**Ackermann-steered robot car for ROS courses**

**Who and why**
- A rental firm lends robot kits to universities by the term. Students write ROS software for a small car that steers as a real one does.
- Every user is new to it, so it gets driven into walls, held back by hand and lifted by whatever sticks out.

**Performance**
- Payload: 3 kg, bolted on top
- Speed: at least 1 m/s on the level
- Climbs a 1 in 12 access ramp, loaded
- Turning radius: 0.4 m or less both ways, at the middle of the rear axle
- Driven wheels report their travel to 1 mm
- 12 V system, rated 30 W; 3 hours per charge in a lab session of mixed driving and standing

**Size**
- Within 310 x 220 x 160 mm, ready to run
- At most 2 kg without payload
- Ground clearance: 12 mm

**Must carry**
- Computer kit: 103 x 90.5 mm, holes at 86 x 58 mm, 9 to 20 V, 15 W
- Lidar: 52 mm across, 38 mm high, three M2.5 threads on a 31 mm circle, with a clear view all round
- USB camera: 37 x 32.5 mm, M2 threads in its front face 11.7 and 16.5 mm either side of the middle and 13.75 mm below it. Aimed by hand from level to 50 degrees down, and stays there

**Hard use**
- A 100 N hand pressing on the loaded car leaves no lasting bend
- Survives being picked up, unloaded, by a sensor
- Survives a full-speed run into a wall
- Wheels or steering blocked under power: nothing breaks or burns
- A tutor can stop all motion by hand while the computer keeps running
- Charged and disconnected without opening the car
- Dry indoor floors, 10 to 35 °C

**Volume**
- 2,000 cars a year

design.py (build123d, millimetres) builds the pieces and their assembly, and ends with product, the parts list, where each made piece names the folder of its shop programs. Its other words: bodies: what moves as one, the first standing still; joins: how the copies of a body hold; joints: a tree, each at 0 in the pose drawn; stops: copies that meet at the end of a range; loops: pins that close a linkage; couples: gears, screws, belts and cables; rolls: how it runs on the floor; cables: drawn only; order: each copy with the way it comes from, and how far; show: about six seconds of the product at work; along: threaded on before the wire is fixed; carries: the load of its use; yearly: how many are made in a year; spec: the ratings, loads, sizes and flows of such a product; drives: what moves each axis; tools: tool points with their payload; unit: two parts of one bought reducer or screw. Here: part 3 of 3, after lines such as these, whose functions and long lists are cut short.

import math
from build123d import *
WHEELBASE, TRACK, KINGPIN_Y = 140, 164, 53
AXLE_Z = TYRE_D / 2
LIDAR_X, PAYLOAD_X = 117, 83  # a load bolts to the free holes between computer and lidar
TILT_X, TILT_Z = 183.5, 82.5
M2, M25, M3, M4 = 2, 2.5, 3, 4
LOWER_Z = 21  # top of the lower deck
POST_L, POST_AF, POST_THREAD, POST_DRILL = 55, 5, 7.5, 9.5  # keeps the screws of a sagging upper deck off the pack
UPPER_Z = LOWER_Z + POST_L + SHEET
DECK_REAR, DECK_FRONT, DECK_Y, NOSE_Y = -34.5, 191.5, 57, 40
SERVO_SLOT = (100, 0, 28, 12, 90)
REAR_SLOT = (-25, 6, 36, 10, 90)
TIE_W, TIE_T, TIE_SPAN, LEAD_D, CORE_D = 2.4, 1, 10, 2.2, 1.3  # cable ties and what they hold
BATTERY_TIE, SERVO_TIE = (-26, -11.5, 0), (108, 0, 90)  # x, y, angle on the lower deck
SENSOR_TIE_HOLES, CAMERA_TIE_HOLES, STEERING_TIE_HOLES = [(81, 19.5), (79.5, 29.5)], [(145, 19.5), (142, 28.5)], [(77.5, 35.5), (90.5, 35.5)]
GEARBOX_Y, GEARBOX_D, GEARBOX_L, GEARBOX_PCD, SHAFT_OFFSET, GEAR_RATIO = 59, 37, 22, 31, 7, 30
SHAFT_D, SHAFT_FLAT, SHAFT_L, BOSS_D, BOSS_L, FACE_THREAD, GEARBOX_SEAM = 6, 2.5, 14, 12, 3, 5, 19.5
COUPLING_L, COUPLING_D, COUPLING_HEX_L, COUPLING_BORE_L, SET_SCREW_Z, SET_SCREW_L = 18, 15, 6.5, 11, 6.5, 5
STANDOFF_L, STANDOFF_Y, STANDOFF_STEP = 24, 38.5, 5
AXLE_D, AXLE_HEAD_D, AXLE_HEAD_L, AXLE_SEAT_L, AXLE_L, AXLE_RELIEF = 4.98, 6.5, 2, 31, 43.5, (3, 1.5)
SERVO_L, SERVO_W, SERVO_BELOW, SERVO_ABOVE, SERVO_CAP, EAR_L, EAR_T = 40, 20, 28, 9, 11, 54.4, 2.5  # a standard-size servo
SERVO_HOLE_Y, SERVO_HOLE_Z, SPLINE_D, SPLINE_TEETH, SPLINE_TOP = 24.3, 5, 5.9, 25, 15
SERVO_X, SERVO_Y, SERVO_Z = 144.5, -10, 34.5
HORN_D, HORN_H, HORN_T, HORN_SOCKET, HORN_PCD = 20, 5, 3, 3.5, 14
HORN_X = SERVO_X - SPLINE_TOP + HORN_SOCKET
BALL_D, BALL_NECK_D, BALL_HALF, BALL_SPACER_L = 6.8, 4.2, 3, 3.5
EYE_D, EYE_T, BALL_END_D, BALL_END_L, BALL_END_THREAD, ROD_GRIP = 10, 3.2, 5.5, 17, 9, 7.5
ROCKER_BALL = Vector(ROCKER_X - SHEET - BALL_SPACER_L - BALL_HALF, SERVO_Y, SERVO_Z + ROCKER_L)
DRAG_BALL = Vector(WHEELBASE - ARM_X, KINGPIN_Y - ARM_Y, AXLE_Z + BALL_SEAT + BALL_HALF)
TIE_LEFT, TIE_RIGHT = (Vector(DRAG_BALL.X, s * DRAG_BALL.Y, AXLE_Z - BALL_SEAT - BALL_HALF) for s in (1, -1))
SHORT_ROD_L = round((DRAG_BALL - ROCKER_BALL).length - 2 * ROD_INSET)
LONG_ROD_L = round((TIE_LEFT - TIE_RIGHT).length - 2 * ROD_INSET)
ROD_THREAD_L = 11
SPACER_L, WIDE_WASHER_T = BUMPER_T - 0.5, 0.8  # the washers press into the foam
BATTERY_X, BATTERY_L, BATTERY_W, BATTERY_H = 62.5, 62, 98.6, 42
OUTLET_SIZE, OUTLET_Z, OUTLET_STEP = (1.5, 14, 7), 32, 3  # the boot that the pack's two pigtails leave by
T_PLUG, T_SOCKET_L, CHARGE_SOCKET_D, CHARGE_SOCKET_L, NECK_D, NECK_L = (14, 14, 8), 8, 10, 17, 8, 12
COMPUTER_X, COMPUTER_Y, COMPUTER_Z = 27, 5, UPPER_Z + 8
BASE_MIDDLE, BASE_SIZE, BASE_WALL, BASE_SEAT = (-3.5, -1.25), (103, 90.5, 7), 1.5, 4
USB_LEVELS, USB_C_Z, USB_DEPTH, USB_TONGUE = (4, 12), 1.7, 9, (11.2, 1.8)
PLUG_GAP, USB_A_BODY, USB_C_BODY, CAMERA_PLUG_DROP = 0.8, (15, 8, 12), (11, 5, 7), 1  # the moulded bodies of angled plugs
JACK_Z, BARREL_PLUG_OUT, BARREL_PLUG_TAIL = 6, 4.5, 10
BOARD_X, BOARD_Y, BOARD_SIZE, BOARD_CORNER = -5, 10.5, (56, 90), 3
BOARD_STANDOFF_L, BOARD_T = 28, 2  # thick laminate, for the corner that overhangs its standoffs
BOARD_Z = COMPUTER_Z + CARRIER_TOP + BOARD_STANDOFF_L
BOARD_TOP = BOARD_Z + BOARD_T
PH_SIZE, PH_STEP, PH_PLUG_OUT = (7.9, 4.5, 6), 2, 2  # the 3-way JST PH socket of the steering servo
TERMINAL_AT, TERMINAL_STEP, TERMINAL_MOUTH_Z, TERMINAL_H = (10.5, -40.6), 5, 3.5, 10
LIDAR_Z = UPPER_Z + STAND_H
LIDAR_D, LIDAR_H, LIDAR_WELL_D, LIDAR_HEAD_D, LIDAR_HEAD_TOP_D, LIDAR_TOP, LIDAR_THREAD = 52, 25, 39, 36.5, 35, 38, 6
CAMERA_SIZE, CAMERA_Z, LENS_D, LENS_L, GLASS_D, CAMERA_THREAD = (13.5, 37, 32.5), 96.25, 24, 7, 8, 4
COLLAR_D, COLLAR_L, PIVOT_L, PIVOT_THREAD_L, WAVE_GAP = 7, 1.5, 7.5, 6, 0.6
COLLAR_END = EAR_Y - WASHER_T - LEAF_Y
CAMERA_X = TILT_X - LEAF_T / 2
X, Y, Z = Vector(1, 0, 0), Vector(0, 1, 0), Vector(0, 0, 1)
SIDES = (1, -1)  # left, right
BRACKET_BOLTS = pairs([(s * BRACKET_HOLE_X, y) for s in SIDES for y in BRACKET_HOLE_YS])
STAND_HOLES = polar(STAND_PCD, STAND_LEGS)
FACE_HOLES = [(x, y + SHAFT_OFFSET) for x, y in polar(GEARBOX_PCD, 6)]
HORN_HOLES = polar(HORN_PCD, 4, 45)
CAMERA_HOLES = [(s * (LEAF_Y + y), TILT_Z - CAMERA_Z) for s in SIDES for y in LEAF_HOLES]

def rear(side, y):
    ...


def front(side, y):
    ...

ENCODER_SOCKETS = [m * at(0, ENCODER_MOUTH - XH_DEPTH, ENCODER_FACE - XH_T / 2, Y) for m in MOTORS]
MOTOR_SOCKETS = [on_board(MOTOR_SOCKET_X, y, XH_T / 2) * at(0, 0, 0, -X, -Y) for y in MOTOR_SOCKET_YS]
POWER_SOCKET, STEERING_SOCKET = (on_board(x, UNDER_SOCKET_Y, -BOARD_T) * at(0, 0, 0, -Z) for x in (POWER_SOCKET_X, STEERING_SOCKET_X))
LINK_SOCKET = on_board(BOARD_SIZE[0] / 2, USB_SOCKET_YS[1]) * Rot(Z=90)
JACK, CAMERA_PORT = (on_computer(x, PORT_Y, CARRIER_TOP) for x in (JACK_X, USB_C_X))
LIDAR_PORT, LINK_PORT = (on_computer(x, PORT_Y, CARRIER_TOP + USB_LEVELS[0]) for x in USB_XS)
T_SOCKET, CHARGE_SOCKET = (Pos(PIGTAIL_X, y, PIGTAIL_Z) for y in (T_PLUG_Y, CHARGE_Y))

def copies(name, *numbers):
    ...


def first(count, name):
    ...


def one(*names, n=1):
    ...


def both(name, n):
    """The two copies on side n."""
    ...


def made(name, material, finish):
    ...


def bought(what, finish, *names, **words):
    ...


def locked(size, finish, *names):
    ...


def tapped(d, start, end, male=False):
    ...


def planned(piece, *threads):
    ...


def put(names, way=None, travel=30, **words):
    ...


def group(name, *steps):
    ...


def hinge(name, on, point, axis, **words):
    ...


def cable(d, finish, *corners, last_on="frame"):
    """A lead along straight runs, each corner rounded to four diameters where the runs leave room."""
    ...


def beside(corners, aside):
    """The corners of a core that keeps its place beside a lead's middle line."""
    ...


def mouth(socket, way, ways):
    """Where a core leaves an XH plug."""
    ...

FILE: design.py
def motor_core(n, k):
    """Way k of a motor goes to way k of its socket, so the right-hand ribbon has half a twist."""
    start, end = mouth(ENCODER_SOCKETS[n], k, 6), mouth(MOTOR_SOCKETS[3 - n], k, 6)
    x, y, z = REAR_SLOT[0] - 1, (17.5, 8)[n] + (CORE_D + 0.1) * (2.5 - k), 62 + 1.4 * (k if n else 5 - k)
    return cable(CORE_D, "#d8d2ea plastic", start, (start.X, start.Y, z), (-14, y, z - 0.5), (x, y, 64), (x, y, 81), (-45, end.Y, 101), (-45, end.Y, end.Z), end)


def pigtail_core(socket, d, s, finish):
    """It runs behind the pack with slack enough to take its socket out of the clip."""
    end, side = (socket * Pos(NECK_L)).position, math.copysign(1, socket.position.Y)
    start = Vector(BATTERY_X - BATTERY_L / 2 - OUTLET_SIZE[0], side * OUTLET_STEP, OUTLET_Z)
    x, aside = start.X - 8, Vector(0, -side, 1) * s * (d / 2 + 0.1)
    return cable(d, finish, *[Vector(p) + aside for p in (start, (x, start.Y, start.Z), (x, end.Y, start.Z), (x, end.Y, end.Z), end)])


def battery_core(s, finish):
    """Its loop behind the motor lets the plug be pulled out to the rear."""
    aside, (tie_x, _, _), floor = Vector(1.2, -1.2) * s, BATTERY_TIE, LOWER_Z + LEAD_D / 2
    start = (T_SOCKET * Pos(-T_SOCKET_L - T_PLUG[0], aside.Y)).position
    end = Vector(BOARD_X + TERMINAL_AT[0] - s * TERMINAL_STEP / 2, BOARD_Y + TERMINAL_AT[1] + 1, BOARD_TOP + TERMINAL_MOUTH_Z)
    way = [(tie_x, -26, floor), (tie_x, 0.5, floor), (tie_x, 0.5, 80), (-33, -2, 88), (-33, -14, 112)]
    return cable(LEAD_D, finish, start, start - X * 9, start + Vector(-9, 0, -29), *[Vector(p) + aside for p in way], (end.X, aside.Y - 14, 112), (end.X, end.Y - 13, 112), end - Y * 13, end)


def servo_core(k, finish):
    """It crosses under the long rod, rises between two ties in front of the pack, and stays in the open along the left edge of the upper deck."""
    end = (STEERING_SOCKET * Pos((k - 1) * PH_STEP, 0, PH_SIZE[2] + PH_PLUG_OUT)).position
    w, floor, deck, rise, tie = CORE_D * (k - 1), LOWER_Z + CORE_D / 2, UPPER_Z + CORE_D / 2, SERVO_SLOT[0] - 2.5, sum(x for x, _ in STEERING_TIE_HOLES) / 2
    return cable(CORE_D, finish, (168, -SERVO_L / 2, 37 - w), (168, -27, 37 - w), (150, -31, 32.5 - w), (141 + w, -31, 28.5 - w), (133 + w, w - 25, floor), (121 + w, w, floor), (rise, w, floor),
                 (rise, 7 + w, 60), (rise, 7 + w, 82.5), (tie + w, 7 + w, 82.5), (tie + w, 26.5, 82.5), (tie + w, 32, deck), (tie + w, 45 + w, deck), (62, 52 + w, deck),
                 (46, 55 + w, deck + CORE_D + w), (28, 56, deck + CORE_D + w), (end.X, 56, deck + CORE_D + w), (end.X, 56, 93), end - Z * 10, end)


def power_core(k):
    start, end, aside = (JACK * Pos(1.4 * (k - 0.5), -BARREL_PLUG_OUT, JACK_Z - BARREL_PLUG_TAIL)).position, mouth(POWER_SOCKET, k, 2), Vector(1.2, 1.2) * (k - 0.5)
    way = [(50, -24, 83.5), (10, -12, 83.5), (-6, 20, 83.5), (-8, 44, 83.5)]
    return cable(1.4, "black plastic", start, (start.X, start.Y, 83.5), *[Vector(p) + aside for p in way], (end.X, end.Y, 83.5), end)


def usb_a_tail(port):
    _, depth, height = USB_A_BODY
    return (port * Pos(0, -PLUG_GAP - depth / 2, depth / 2 - height)).position


def link_lead():
    """It passes under the computer, over the leads of lidar and camera."""
    width, depth, _ = USB_C_BODY
    start, end = (LINK_SOCKET * Pos(width / 2, -PLUG_GAP - depth / 2, USB_C_Z)).position, usb_a_tail(LINK_PORT)
    return cable(LEAD_D, "black rubber", start, (start.X, DECK_Y, start.Z), (start.X, DECK_Y, 81.5), (end.X, 0, 81.5), (end.X, end.Y, UPPER_Z + LEAD_D / 2), end)


def lidar_core(s, t):
    """Supply, ground and the two serial lines run as a square bundle from the bridge in the plug."""
    start, deck, out = usb_a_tail(LIDAR_PORT), UPPER_Z + LEAD_D / 2, X.rotate(Axis.Z, 137)
    end = Vector(LIDAR_X, 0, LIDAR_Z + 5) + out * LIDAR_D / 2
    rise = end + out * 9
    way = [start, (start.X, start.Y, deck), (start.X, -10, deck), (26, 16, deck), (50, 18.5, deck), (rise.X, rise.Y, deck), rise, end]
    return cable(LEAD_D / 2, "black plastic", *beside(way, Vector(s, t) * LEAD_D / 4))


def camera_lead():
    """Its loop behind the camera gives the slack for tilting."""
    deck, back = UPPER_Z + LEAD_D / 2, Vector(CAMERA_X - CAMERA_SIZE[0], -6, CAMERA_Z - 3)
    start = (CAMERA_PORT * Pos(0, -PLUG_GAP - USB_C_BODY[1] / 2, USB_C_Z - CAMERA_PLUG_DROP - USB_C_BODY[2] / 2)).position
    return cable(LEAD_D, "black rubber", start, (start.X, start.Y, deck), (-4, -20, deck), (22, 22, deck), (50, 22, deck), (112, 29.3, deck), (136, 22.6, deck), (164, 29, deck),
                 (155, 11, back.Z), (155, back.Y, back.Z), back, last_on="camera tilt")


ALUMINIUM, BENT_ALUMINIUM, BRASS = "aluminium 6061-T6", "aluminium 5052-H32", "brass C360"
STEEL, TOUGH_STEEL, CARBON_STEEL, SHEET_STEEL = "free-cutting steel 11SMnPb30", "alloy steel 42CrMo4", "steel C45", "steel DC01"
BLACK, BLACK_STEEL, BLACK_COAT, BRIGHT = "black plastic", "blackened steel", "black paint", "nickel"

GEARMOTOR = "37 mm spur gearbox motor 30:1, 12 V 4.3 W 366 rpm, with 500-line encoder"
SERVO_UNIT = "standard digital servo 5 V, 1.96 N m, 180 degrees, with lead"
COMPUTER = "GPU developer kit 103 x 90.5, 9 to 20 V 15 W, with heat sink and fan"
LIDAR, CAMERA = "time-of-flight lidar 52 x 38 with brushless motor, 5 V 1.5 W, 25 m", "USB colour camera 720p, 5 V 1 W"
BALL_JOINT, BEARING = "M3 ball end with pivot ball", "ball bearing MR105ZZ 5x10x4"
RADIO, DISPLAY = "Bluetooth serial module 5 V", "0.96 inch OLED module 3.3 V"
SWITCH, ENABLE, HEADER = "slide switch SPDT 30 V 0.5 A", "angled slide switch SPDT 12 V 0.1 A", "pin header 3 x 6, 2.54 mm"
TERMINAL = "screw terminal 2-way, 5 mm, 16 A"
GEARMOTOR_PARTS = ("Gearbox", "Motor can", "Motor cap", "Encoder board", "Encoder socket", "Motor rotor", "Output shaft")
COMPUTER_PARTS = one("Computer base", "Computer carrier", "Computer module", "Heat sink", "Fan", "Computer pins", "USB C socket", "Ethernet jack", "Ethernet insert",
                     "Video socket", "Power jack") + first(2, "USB stack") + first(4, "USB tongue") + first(2, "Ethernet lamp")
ON_BOARD = first(4, "Motor socket") + first(2, "Module socket") + one("Signal socket", "Power socket", "Link socket", "Screw terminal", "Main switch", "Enable switch", "Trimmer", "Servo header")
WHEEL_PARTS = ("Rim", "Tyre", "Tyre insert", "Wheel washer")
HINGE_PARTS = ("Hinge shaft", "Friction washer", "Key washer", "Wave washer", "Hinge nut")
KNUCKLE_PAIRS = ("Bearing outer ring", "Kingpin bush", "Kingpin screw", "Arm washer")
PLUGGED = [*zip(first(4, "Motor plug"), first(2, "Encoder socket") + copies("Motor socket", 3, 4)), *zip(one("Radio header", "Display header"), first(2, "Module socket")),
           *zip(one("Lidar plug", "Link USB A plug"), copies("USB tongue", 1, 3)),
           *zip(one("Battery plug", "Power plug", "Signal plug", "Link USB C plug", "Camera plug", "Barrel plug"),
                one("Battery socket", "Power socket", "Signal socket", "Link socket", "USB C socket", "Power jack"))]
PIGTAIL_SOCKETS = one("Battery socket", "Charge socket")
NAMED_SIDES = ((1, 1, "left"), (2, -1, "right"))


def pillar(name, finish, length):
    return planned(made(name, BRASS, finish), tapped(M3, (0, 0, 0), (0, 0, POST_THREAD)), tapped(M3, (0, 0, length), (0, 0, length - POST_THREAD)))


def rod(name, length):
    return planned(made(name, CARBON_STEEL, BLACK_STEEL), *[tapped(M3, Z * s * length / 2, Z * s * (length / 2 - ROD_THREAD_L), True) for s in SIDES])


def small_standoff(name, length, stud=0):
    return bought(f"brass hexagon standoff M2.5 x {length:g}" + (" with stud" if stud else ""), "brass", name, material=BRASS,
                  threads=[tapped(M25, Z * length, Z * (length - 6)), tapped(M25, Vector(), Z * (-stud or 6), bool(stud))])


def drive_steps(n, s, side):
    flat = (rear(s, 0) * Pos(Y)).position - rear(s, 0).position
    screws = [k for k, (_, y) in enumerate(BRACKET_BOLTS, 1) if y * s > 0]
    return [group(f"{side} drive", put(one(*GEARMOTOR_PARTS, n=n)), put([f"Motor bracket-{n}"], Y * s, 80), put(copies("Motor screw", *range(6 * n - 5, 6 * n + 1)), Y * s),
                  put([f"Coupling-{n}"], Y * s), put([f"Set screw-{n}"], flat), put([f"Motor plug-{n}"], Z)),
            put([f"@{side} drive"], Y * s, 80), put(copies("Bracket screw", *screws), -Z)]


def knuckle_steps(n, s, side):
    inner, outer = (one("Bearing outer ring", "Bearing inner ring", n=k) for k in (2 * n - 1, 2 * n))
    across = (front(s, 0) * Pos(X)).position - front(s, 0).position
    top, bottom = 2 * n - 1, 2 * n
    return [group(f"{side} knuckle", put([f"Knuckle-{n}"]), put(outer, Y * s), put([f"Bearing spacer-{n}"], Y * -s), put(inner, Y * -s), put([f"Stub axle-{n}"], Y * -s, 50),
                  put([f"Axle shim-{n}"], Y * s), put([f"Drive pin-{n}"], across), put([f"Wheel hex-{n}"], Y * s)),
            put([f"Kingpin bush-{bottom}"], Z), put([f"@{side} knuckle"], Z, 40), put([f"Kingpin screw-{bottom}"], -Z), put([f"Kingpin bush-{top}"], Z)]


def rod_steps(name, rod, ends, a, b):
    along = (b - a).normalized()
    return group(name, put([rod]), *[put(parts, way) for n, way in zip(ends, (-along, along)) for parts in (one("Rod nut", n=n), one("Ball end", "Pivot ball", n=n))])


def hinge_steps(n, s, side):
    return group(f"{side} hinge", put([f"Hinge shaft-{n}"]), put([f"Friction washer-{n}"], Y * s), put([f"{side.title()} hinge foot-1"], Y * s),
                 put([f"Key washer-{n}"], Y * s), put([f"Wave washer-{n}"], Y * s), put([f"Hinge nut-{n}"], Y * s))


def wheel_steps(n, s, fastener):
    return [group(f"tyre {n}", put([f"Tyre-{n}"]), put([f"Tyre insert-{n}"], Y * s, 40)),
            group(f"wheel {n}", put([f"Rim-{n}"]), put([f"@tyre {n}"], Y * s, 40)),
            put([f"@wheel {n}"], Y * s, 40), put([f"Wheel washer-{n}"], Y * s), put([fastener], Y * s)]


product = {
    "name": "Ackermann steering ROS robot car",
    "yearly": 2000,
    "pieces": {
        **made("Lower deck", ALUMINIUM, "aluminium"), **made("Upper deck", ALUMINIUM, "aluminium"),
        **made("Pressure plate", ALUMINIUM, "aluminium"), **made("Rocker", ALUMINIUM, "aluminium"),
        **made("Motor bracket", SHEET_STEEL, BLACK_STEEL), **made("Servo bracket", BENT_ALUMINIUM, BLACK_COAT),
        **made("Lidar stand", BENT_ALUMINIUM, BLACK_COAT),
        **made("Left hinge foot", CARBON_STEEL, BLACK_STEEL), **made("Right hinge foot", CARBON_STEEL, BLACK_STEEL), **made("Key washer", CARBON_STEEL, BLACK_STEEL),
        **pillar("Deck post", BRIGHT, POST_L), **pillar("Steering standoff", "brass", STANDOFF_L), **pillar("Bumper spacer", "brass", SPACER_L),
        **planned(made("Coupling", BRASS, "brass"), tapped(M4, Z * COUPLING_L, Z * COUPLING_BORE_L), tapped(M4, (0, COUPLING_D / 2, SET_SCREW_Z), (0, SHAFT_D / 2, SET_SCREW_Z))),
        **planned(made("Stub axle", STEEL, "zinc steel"), tapped(M4, Z * AXLE_L, Z * (AXLE_SEAT_L + AXLE_RELIEF[1]), True)),
        **planned(made("Hinge shaft", TOUGH_STEEL, BLACK_STEEL), tapped(M3, Z * (COLLAR_END + PIVOT_L), Z * (COLLAR_END + PIVOT_L - PIVOT_THREAD_L), True)),
        **made("Wheel hex", ALUMINIUM, "aluminium"), **made("Kingpin bush", BRASS, "brass"), **made("Bearing spacer", BRASS, "brass"),
        **rod("Short rod", SHORT_ROD_L), **rod("Long rod", LONG_ROD_L),
        **made("Knuckle", "PA6-GF30", BLACK), **made("Rim", "ABS", BLACK), **made("Tyre", "rubber NR", "black rubber"),
        **made("Tyre insert", "foam", "dark grey foam"), **made("Bumper", "foam", "#2b2b2b foam"), **made("Control board", "FR4", "green"),

        **bought(GEARMOTOR, "#8d9196 steel", "Gearbox", grams=68, threads=[tapped(M3, (x, y, 0), (x, y, -FACE_THREAD)) for x, y in FACE_HOLES]),
        **bought(GEARMOTOR, "#8d9196 steel", "Motor can", grams=52), **bought(GEARMOTOR, BLACK, "Motor cap", grams=4),
        **bought(GEARMOTOR, "green plastic", "Encoder board", grams=3), **bought(GEARMOTOR, "white plastic", "Encoder socket", grams=1),
        **bought(GEARMOTOR, "copper", "Motor rotor", grams=32), **bought(GEARMOTOR, "steel", "Output shaft", grams=10),
        **bought(SERVO_UNIT, BLACK, "Servo case", grams=57),
        **bought(SERVO_UNIT, "steel", "Servo output", grams=5, threads=[tapped(M3, Z * SPLINE_TOP, Z * (SPLINE_TOP - 6))]),
        **bought("25-tooth servo disc horn 20 mm", "aluminium", "Servo horn", material=ALUMINIUM,
                 threads=[tapped(M3, (x, y, HORN_H), (x, y, HORN_H - HORN_T)) for x, y in HORN_HOLES]),
        **bought(BALL_JOINT, "brass", "Pivot ball", material=BRASS),
        **bought(BALL_JOINT, BLACK, "Ball end", material="PA6", threads=[tapped(M3, X * BALL_END_L, X * (BALL_END_L - BALL_END_THREAD))]),
        **bought(BEARING, "steel", "Bearing inner ring", "Bearing outer ring", material="bearing steel 100Cr6"),
        **bought("lithium polymer pack 12 V 9800 mAh with protection board, thermistor, and pigtails for discharge and charge", BLACK, "Battery", grams=360),
        **bought("T-socket 50 A, moulded on its lead", "#a01818 plastic", "Battery socket", grams=3),
        **bought("barrel socket 5.5 x 2.1, 3 A, moulded on its lead", BLACK, "Charge socket", grams=3),
        **bought("self-adhesive C-clip 8 mm", BLACK, "Socket clip", material="PA6", flexible=True),
        **bought("hook-and-loop tape, self-adhesive", BLACK, "Battery pad", material="PA6", grams=1),
        **bought("oval rubber grommet 36 x 10 for 2 mm sheet", "black rubber", "Rear grommet", material="rubber"),
        **bought("cable tie 2.4 mm", BLACK, "Cable tie", "Servo cable tie", "Upper servo cable tie", material="PA6", flexible=True),
        **bought("T-plug 50 A", "#a01818 plastic", "Battery plug", grams=3),
        **bought(COMPUTER, BLACK, "Computer base", grams=21), **bought(COMPUTER, "#15171a plastic", "Computer carrier", grams=44),
        **bought(COMPUTER, "#15171a plastic", "Computer module", grams=24), **bought(COMPUTER, BLACK_COAT, "Heat sink", grams=45),
        **bought(COMPUTER, BLACK, "Fan", grams=10), **bought(COMPUTER, BRIGHT, "Computer pins", "Video socket", grams=2),
        **bought(COMPUTER, BRIGHT, "USB stack", "Ethernet jack", grams=6), **bought(COMPUTER, "#2f6fd6 plastic", "USB tongue", grams=0.5),
        **bought(COMPUTER, BLACK, "Ethernet insert", "Power jack", grams=2), **bought(COMPUTER, BRIGHT, "USB C socket", grams=0.6),
        **bought(COMPUTER, "#b5c45a plastic", "Ethernet lamp", grams=0.05),
        **bought(LIDAR, BLACK, "Lidar case", grams=42, threads=[tapped(M25, (x, y, 0), (x, y, LIDAR_THREAD)) for x, y in STAND_HOLES]),
        **bought(LIDAR, BLACK, "Lidar head", grams=17.5), **bought(LIDAR, "light grey plastic", "Lidar index", grams=0.5),
        **bought(CAMERA, "#26282b plastic", "Camera", grams=51, threads=[tapped(M2, (0, y, z), (-CAMERA_THREAD, y, z)) for y, z in CAMERA_HOLES]),
        **bought(CAMERA, "#10141c plastic", "Camera lens", grams=0.2),
        **bought("angled USB C plug", BLACK, "Camera plug", grams=2), **bought("angled barrel plug 5.5 x 2.5, 5 A", BLACK, "Barrel plug", grams=3),
        **bought("angled USB A plug with serial bridge", BLACK, "Lidar plug", grams=4), **bought("angled USB A plug", BLACK, "Link USB A plug", grams=4),
        **bought("USB C socket 16-pin", BRIGHT, "Link socket", grams=0.6), **bought("side-angled USB C plug", BLACK, "Link USB C plug", grams=2),
        **bought("JST XH socket 6-way 3 A", "white plastic", "Motor socket", grams=0.8), **bought("JST XH plug 6-way 3 A", "white plastic", "Motor plug", grams=0.6),
        **bought("JST PH socket 3-way 2 A", "white plastic", "Signal socket", grams=0.3), **bought("JST PH plug 3-way 2 A", "white plastic", "Signal plug", grams=0.2),
        **bought("JST XH socket 2-way 3 A", "white plastic", "Power socket", grams=0.4), **bought("JST XH plug 2-way 3 A", "white plastic", "Power plug", grams=0.2),
        **bought(TERMINAL, "#3a86d8 plastic", "Screw terminal", grams=0.8), **bought(TERMINAL, BRIGHT, "Terminal cage", grams=0.6),
        **bought(ENABLE, BRIGHT, "Enable switch", grams=0.5), **bought(ENABLE, BLACK, "Enable knob", grams=0.1),
        **bought(SWITCH, BLACK, "Main switch", grams=0.6), **bought(SWITCH, "#d8352c plastic", "Switch knob", grams=0.1),
        **bought("trimmer 10k", "#2a62c8 plastic", "Trimmer", grams=0.5),
        **bought(HEADER, BLACK, "Servo header", grams=0.4), **bought(HEADER, BRIGHT, "Servo pins", grams=0.7),
        **bought("pin socket 1 x 6, 2.54 mm", BLACK, "Module socket", grams=0.6),
        **bought(RADIO, BLACK, "Radio header", grams=0.5), **bought(RADIO, "#8fc3e0 plastic", "Radio module", grams=3.5),
        **bought(DISPLAY, BLACK, "Display header", grams=0.5), **bought(DISPLAY, "#2b5a9c plastic", "Display board", grams=2.5),
        **bought(DISPLAY, "#4c4440 plastic", "Display glass", grams=2), **bought(DISPLAY, BLACK, "Display ribbon", grams=0.1),
        **small_standoff("Computer standoff", COMPUTER_Z + BASE_SEAT - UPPER_Z), **small_standoff("Board standoff", BOARD_STANDOFF_L, 7),
        **small_standoff("Deck standoff", BOARD_Z - UPPER_Z),
        **locked("ISO7045 M3x8", BRIGHT, "Floor screw", "Rear post screw", "Bracket screw", "Plate screw", "Servo bracket screw", "Servo screw"),
        **locked("ISO7045 M3x8", BLACK_STEEL, "Front post screw"), **locked("ISO7045 M3x5", BRIGHT, "Rocker screw"),
        **locked("ISO7045 M3x6", BRIGHT, "Motor screw", "Horn screw", "Stand screw"), **locked("ISO7045 M3x6", BLACK_STEEL, "Bumper screw"),
        **locked("ISO7045 M4x10", BRIGHT, "Wheel screw"), **locked("ISO4026 M4x5", BLACK_STEEL, "Set screw"),
        **locked("ISO7380 M2.5x6", BRIGHT, "Standoff screw"), **locked("ISO7045 M2.5x6", BRIGHT, "Board screw"), **locked("ISO7045 M2.5x6", BLACK_STEEL, "Foot screw"),
        **locked("ISO7045 M2.5x8", BRIGHT, "Computer screw"), **locked("ISO7045 M2x5", BLACK_STEEL, "Camera screw"), **locked("ISO4762 M2.5x6", BLACK_STEEL, "Lidar screw"),
        **bought("ISO7045 M3x16", BRIGHT, "Rocker bolt"), **bought("ISO7380 M3x18", BLACK_STEEL, "Right arm bolt"), **bought("ISO7380 M3x25", BLACK_STEEL, "Left arm bolt"),
        **bought("TAPPING 2.9x9.5", BRIGHT, "Kingpin screw"), **bought("ISO7089 M3", BRIGHT, "Servo washer", "Arm washer"),
        **bought("CLINCH M3", BLACK_STEEL, "Bracket nut", "Stand nut"), **bought("ISO4032 M3", BLACK_STEEL, "Servo bracket nut", "Servo nut"), **bought("ISO4035 M3", BRIGHT, "Rod nut"),
        **bought(f"round spacer 5 x 3.2 x {BALL_SPACER_L}", "brass", "Ball spacer", material=BRASS),
        **bought("ISO4032 M2.5", BRIGHT, "Foot nut"), **bought("ISO10511 M3", BRIGHT, "Ball nut"), **bought("ISO10511 M3", BLACK_STEEL, "Hinge nut"),
        **bought("ISO10511 M4", BRIGHT, "Wheel nut"), **bought("ISO7089 M4", BRIGHT, "Wheel washer"),
        **bought("NYLON M3", BLACK, "Friction washer"), **bought("DIN137 M3", BLACK_STEEL, "Wave washer"), **bought("ISO2338 2x10", "steel", "Drive pin"),
        **bought("wide washer ISO 7093 M3", BRIGHT, "Bumper washer", material=SHEET_STEEL), **bought("shim ring DIN 988 5x7x0.5", "steel", "Axle shim", material=SHEET_STEEL),
    },
    "bodies": {
        "frame": ["Lower deck-1"],
        **{f"{side} rear wheel": one(*WHEEL_PARTS, "Output shaft", "Coupling", "Set screw", "Wheel screw", n=n) for n, _, side in NAMED_SIDES},
        **{f"{side} rotor": [f"Motor rotor-{n}"] for n, _, side in NAMED_SIDES},
        "servo": one("Servo output", "Servo horn", "Horn screw", "Rocker", "Ball spacer", "Pivot ball", "Rocker bolt", "Ball nut") + first(4, "Rocker screw"),
        "left kingpin": ["Knuckle-1", "Left arm bolt-1", "Ball nut-2", *copies("Pivot ball", 2, 3), *[c for name in KNUCKLE_PAIRS for c in both(name, 1)]],
        "right kingpin": ["Knuckle-2", "Right arm bolt-1", "Ball nut-3", "Pivot ball-4", *[c for name in KNUCKLE_PAIRS for c in both(name, 2)]],
        "short rod": ["Short rod-1", *both("Ball end", 1), *both("Rod nut", 1)],
        "long rod": ["Long rod-1", *both("Ball end", 2), *both("Rod nut", 2)],
        **{f"{side} front wheel": one(*WHEEL_PARTS, n=n + 2) + one("Stub axle", "Bearing spacer", "Axle shim", "Drive pin", "Wheel hex", "Wheel nut", n=n) + both("Bearing inner ring", n)
           for n, _, side in NAMED_SIDES},
        "camera tilt": one("Camera", "Camera lens", *HINGE_PARTS) + one(*HINGE_PARTS, n=2) + first(4, "Camera screw"),
        "lidar": one("Lidar head", "Lidar index"),
    },
    "joins": [
        *[[f"Tyre-{n}", f"Rim-{n}", "glue"] for n in range(1, 5)],  # both beads, stretched on and bonded with cyanoacrylate
        *[[ring_, f"Knuckle-{n}", "glue"] for n in (1, 2) for ring_ in both("Bearing outer ring", n)],  # a removable retaining compound takes up the moulded seat's play
        *[[f"Drive pin-{n}", f"Stub axle-{n}", "press"] for n in (1, 2)],
        *[[nut, "Lower deck-1", "press"] for nut in first(8, "Bracket nut")],
        *[[nut, "Lidar stand-1", "press"] for nut in first(3, "Stand nut")],
        *[[clip_, "Upper deck-1", "glue"] for clip_ in first(2, "Socket clip")],
        *[[socket, clip_, "clamp"] for socket, clip_ in zip(PIGTAIL_SOCKETS, first(2, "Socket clip"))],
        *[[pad_, "Lower deck-1", "glue"] for pad_ in first(2, "Battery pad")],
        *[["Battery-1", pad_, "glue"] for pad_ in first(2, "Battery pad")],  # hook and loop, peeled only to change a worn pack
        *[[part, "Control board-1", "solder"] for part in ON_BOARD],
        *[[plug, socket, "press"] for plug, socket in PLUGGED],  # plugs are held by their contacts and latches, and pull out by hand
    ],
    "joints": [
        *[hinge(f"{side} rear wheel", "frame", (0, s * TRACK / 2, AXLE_Z), Y) for _, s, side in NAMED_SIDES],
        *[hinge(f"{side} rotor", "frame", (0, s * (GEARBOX_Y - GEARBOX_L), AXLE_Z + SHAFT_OFFSET), Y) for _, s, side in NAMED_SIDES],
        hinge("servo", "frame", (HORN_X, SERVO_Y, SERVO_Z), X, range=[-35.5, 46.5]),  # of its 180 degrees the controller uses those that steer the inner wheel 28 each way
        *[hinge(f"{side} kingpin", "frame", (WHEELBASE, s * KINGPIN_Y, AXLE_Z), Z, range=sorted([28.5 * s, -22.5 * s])) for _, s, side in NAMED_SIDES],  # as the linkage turns them
        {**hinge("short rod", "servo", ROCKER_BALL, X), "type": "ball"},
        {**hinge("long rod", "left kingpin", TIE_LEFT, Z), "type": "ball"},
        *[hinge(f"{side} front wheel", f"{side} kingpin", (WHEELBASE, s * TRACK / 2, AXLE_Z), Y) for _, s, side in NAMED_SIDES],
        hinge("camera tilt", "frame", (TILT_X, 0, TILT_Z), Y, range=[-8, 62], holds_by=["Key washer-1", "Left hinge foot-1"]),  # from stop to stop
        hinge("lidar", "frame", (LIDAR_X, 0, LIDAR_Z), Z),
    ],
    "stops": [{"joint": "camera tilt", "at": end, "between": ["Camera-1", "Upper deck-1"]} for end in (-8, 62)],
    "loops": [{"between": ["short rod", "left kingpin"], "type": "ball", "at": list(DRAG_BALL), "axis": list(Z)},
              {"between": ["long rod", "right kingpin"], "type": "ball", "at": list(TIE_RIGHT), "axis": list(Z)}],
    "couples": [{"follows": f"{side} rotor", "drive": f"{side} rear wheel", "ratio": GEAR_RATIO, "between": one("Motor rotor", "Output shaft", n=n), "unit": True} for n, _, side in NAMED_SIDES],
    "drives": [  # a wheel's peak is what the bridge's 1.5 A gives at 0.31 N m an ampere, behind gears of 70 %
        *[{"joint": f"{side} rear wheel", "by": one("Motor can", "Motor rotor", n=n), "rated": 0.098, "peak": 0.33, "speed": 366 * 6} for n, _, side in NAMED_SIDES],
        {"joint": "servo", "by": ["Servo case-1", "Servo output-1"], "rated": 0.65, "peak": 1.96, "speed": 333},
        {"joint": "lidar", "by": ["Lidar case-1", "Lidar head-1"], "rated": 0.002, "peak": 0.005, "speed": 3600},  # torques estimated
    ],
    "rolls": {"along": list(X), "wheels": [[f"{side} {end} wheel", f"Tyre-{n + k}"] for k, end in ((0, "rear"), (2, "front")) for n, _, side in NAMED_SIDES]},
    "tools": [{"on": "Upper deck-1", "at": [PAYLOAD_X, 0, UPPER_Z], "payload_kg": 3}],
    "carries": [{"on": ["Upper deck-1"], "newtons": 30}],
    # Rail      source                       volts  amps  feeds, by which cable
    # Charge    the pack's barrel socket     12.6   2     the pack in its place, through its protection board; two 0.5 mm2 cores
    # Battery   pack, T-plug, fuse, switch   12     10    screw terminal, two 1 mm2 cores; a transistor blocks a reversed lead
    # Drives    enable switch                12     3.9   one bridge a motor, limited to 1.5 A, six 0.2 mm2 cores with the encoder's 3.3 V, A and B; the servo's converter
    # Computer  battery rail, its own fuse   12     3     two cores to its barrel jack
    # Servo     step-down converter          5      5     steering servo (1.8 A stalled), three cores; the header repeats its port and has five more
    # Logic     step-down converter          5      5     USB C outlet (5 A contacts, announces 3 A), radio; a 3.3 V regulator for controller, inertial sensor, display and encoders
    # USB       computer                     5      0.5   camera, lidar and the controller's serial bridge, each by a lead of its own
    # The enable switch is the stop: it cuts motors and servo, and the controller reads their rail, each bridge's current and the servo's, so it starts from rest and lets a jammed wheel or servo go.
    "cables": [
        *[core for s, finish in ((1, "red rubber"), (-1, "black rubber"))
          for core in (battery_core(s, finish), pigtail_core(T_SOCKET, LEAD_D, -s, finish), pigtail_core(CHARGE_SOCKET, CORE_D, s, finish))],  # plus is the T's cross bar, on the right
        *[motor_core(n, k) for n in (0, 1) for k in range(6)],
        *[servo_core(k, f"{colour} plastic") for k, colour in enumerate(("#f0a818", "#d82818", "#5a3020"))],
        power_core(0), power_core(1),
        *[lidar_core(s, t) for s in SIDES for t in SIDES],
        link_lead(), camera_lead(),  # the four cores of each USB lead lie in one sheath
    ],
    "order": [
        put(["Lower deck-1"]), put(first(8, "Bracket nut"), Z),
        *[step for named in NAMED_SIDES for step in drive_steps(*named)],
        group("servo", put(["Servo bracket-1"]), put(["Servo case-1", "Servo output-1"], -X, 50), put(first(4, "Servo screw"), X, 40), put(first(4, "Servo washer"), -X),
              put(first(4, "Servo nut"), -X), put(["Servo horn-1"], -X), put(["Horn screw-1"], -X),  # the horn goes on with the servo powered to its middle
              put(["Rocker-1"], -X), put(first(4, "Rocker screw"), -X), put(["Rocker bolt-1"], X), put(["Ball spacer-1"], -X)),
        put(["@servo"], Z, 50), put(first(4, "Servo bracket screw"), -Z), put(first(4, "Servo bracket nut"), Z), put(["Servo cable tie-1"], in_place="tied"),
        put(first(4, "Steering standoff"), Z), put(copies("Floor screw", 5, 6, 7, 8), -Z),
        *[step for named in NAMED_SIDES for step in knuckle_steps(*named)],
        put(["Pressure plate-1"], Z), put(copies("Kingpin screw", 1, 3), Z), put(first(4, "Plate screw"), Z),  # the kingpins centre the plate before it is tightened
        rod_steps("long rod", "Long rod-1", (3, 4), TIE_LEFT, TIE_RIGHT), put(["@long rod"], path=[[-12, 0, 0], [0, 0, 60]]), put(copies("Arm washer", 2, 4), -X, 12),
        put(["Right arm bolt-1"], -Z), put(copies("Arm washer", 1, 3), Z), put(["Ball nut-3"], Z),
        rod_steps("short rod", "Short rod-1", (1, 2), ROCKER_BALL, DRAG_BALL), put(["@short rod"], -X, 30),  # both rods are set to length in a gauge first; the controller trims the straight run
        put(["Ball nut-1"], -X, 15), put(["Left arm bolt-1"], -Z), put(["Ball nut-2"], Z),
        put(first(2, "Bumper spacer"), Z), put(copies("Floor screw", 9, 10), -Z), put(["Bumper-1"], Z, 60), put(first(2, "Bumper washer"), Z), put(first(2, "Bumper screw"), Z),
        put(first(2, "Battery pad"), Z, 60), put(["Battery-1"], Z, 60), put(["Cable tie-1"], in_place="tied"),
        group("control board", put(["Control board-1"]), put(one("Signal socket", "Power socket"), -Z), put(first(4, "Motor socket") + first(2, "Module socket") + one("Link socket", "Trimmer"), Z),
              put(["Screw terminal-1"] + first(2, "Terminal cage"), Z), put(one("Main switch", "Switch knob"), Z), put(one("Enable switch", "Enable knob"), Z), put(one("Servo header", "Servo pins"), Z)),
        group("lidar", put(["Lidar stand-1"]), put(first(3, "Stand nut"), Z, 10),  # pressed from outside, on an offset anvil under the tabs
              put(one("Lidar case", "Lidar head", "Lidar index"), Z), put(first(3, "Lidar screw"), -Z, 10)),  # the key reaches them through the nuts
        *[hinge_steps(*named) for named in NAMED_SIDES],
        group("camera", put(one("Camera", "Camera lens")), put(["@left hinge"], X), put(["@right hinge"], X), put(first(4, "Camera screw"), X)),
        group("upper deck", put(["Upper deck-1"]), put(["Rear grommet-1"], Z, 10), put(first(2, "Socket clip"), -Z), put(first(2, "Deck post"), -Z), put(first(2, "Rear post screw"), Z),
              put(["@lidar"], Z), put(first(3, "Stand screw"), -Z),
              put(["@camera"], Z), put(first(2, "Foot screw"), Z), put(first(2, "Foot nut"), -Z), put(copies("Deck post", 3, 4), -Z), put(first(2, "Front post screw"), Z),
              put(copies("Cable tie", 2, 3), in_place="tied"), put(first(4, "Computer standoff") + ["Deck standoff-1"], Z), put(first(5, "Standoff screw"), -Z),
              put(COMPUTER_PARTS, Z, 70), put(first(2, "Computer screw"), Z), put(first(2, "Board standoff"), Z), put(one("Camera plug", "Lidar plug", "Link USB A plug", "Barrel plug"), -Y),
              put(["@control board"], Z), put(first(3, "Board screw"), Z), put(one("Radio header", "Radio module"), Z), put(one("Display header", "Display board", "Display glass", "Display ribbon"), Z)),
        put(["@upper deck"], Z, 60), put(first(4, "Floor screw"), -Z),  # the leads of motors and battery come up through the grommet, the servo's through the open front slot
        put(["Upper servo cable tie-1"], in_place="tied"), put(copies("Motor plug", 3, 4), -X), put(["Link USB C plug-1"], X),
        put(one("Signal plug", "Power plug"), path=[[0, 0, -8], [0, 40, 0]]),
        *[step for n, s, _ in NAMED_SIDES for step in wheel_steps(n, s, f"Wheel screw-{n}") + wheel_steps(n + 2, s, f"Wheel nut-{n}")],  # tightened to 0.6 N m
        put(PIGTAIL_SOCKETS, Y, 12), put(["Battery plug-1"], -X),
    ],
    "show": [
        {"move": {"camera tilt": 35, "lidar": 720}, "seconds": 0.8},
        {"move": {"roll": 150, "lidar": 1800}, "seconds": 1.2},
        {"move": {"servo": 46, "roll": 190, "lidar": 2700}, "seconds": 1},
        {"move": {"servo": -35, "roll": 240, "lidar": 3960}, "seconds": 1.4},
        {"move": {"servo": 0, "camera tilt": 0, "roll": 0, "lidar": 5400}, "seconds": 1.6},
    ],
    "spec": {"grams": 1800, "size": [None, 191, None], "volts": 12, "watts": 30, "run_hours": 3,  # estimated: a pack of this mass holds about 65 Wh, and the mean draw is about 21 W
             "loads": [{"joint": "servo", "newton_metres": 1.96}, *[{"joint": f"{side} rear wheel", "newton_metres": 0.98} for _, _, side in NAMED_SIDES]]},
}
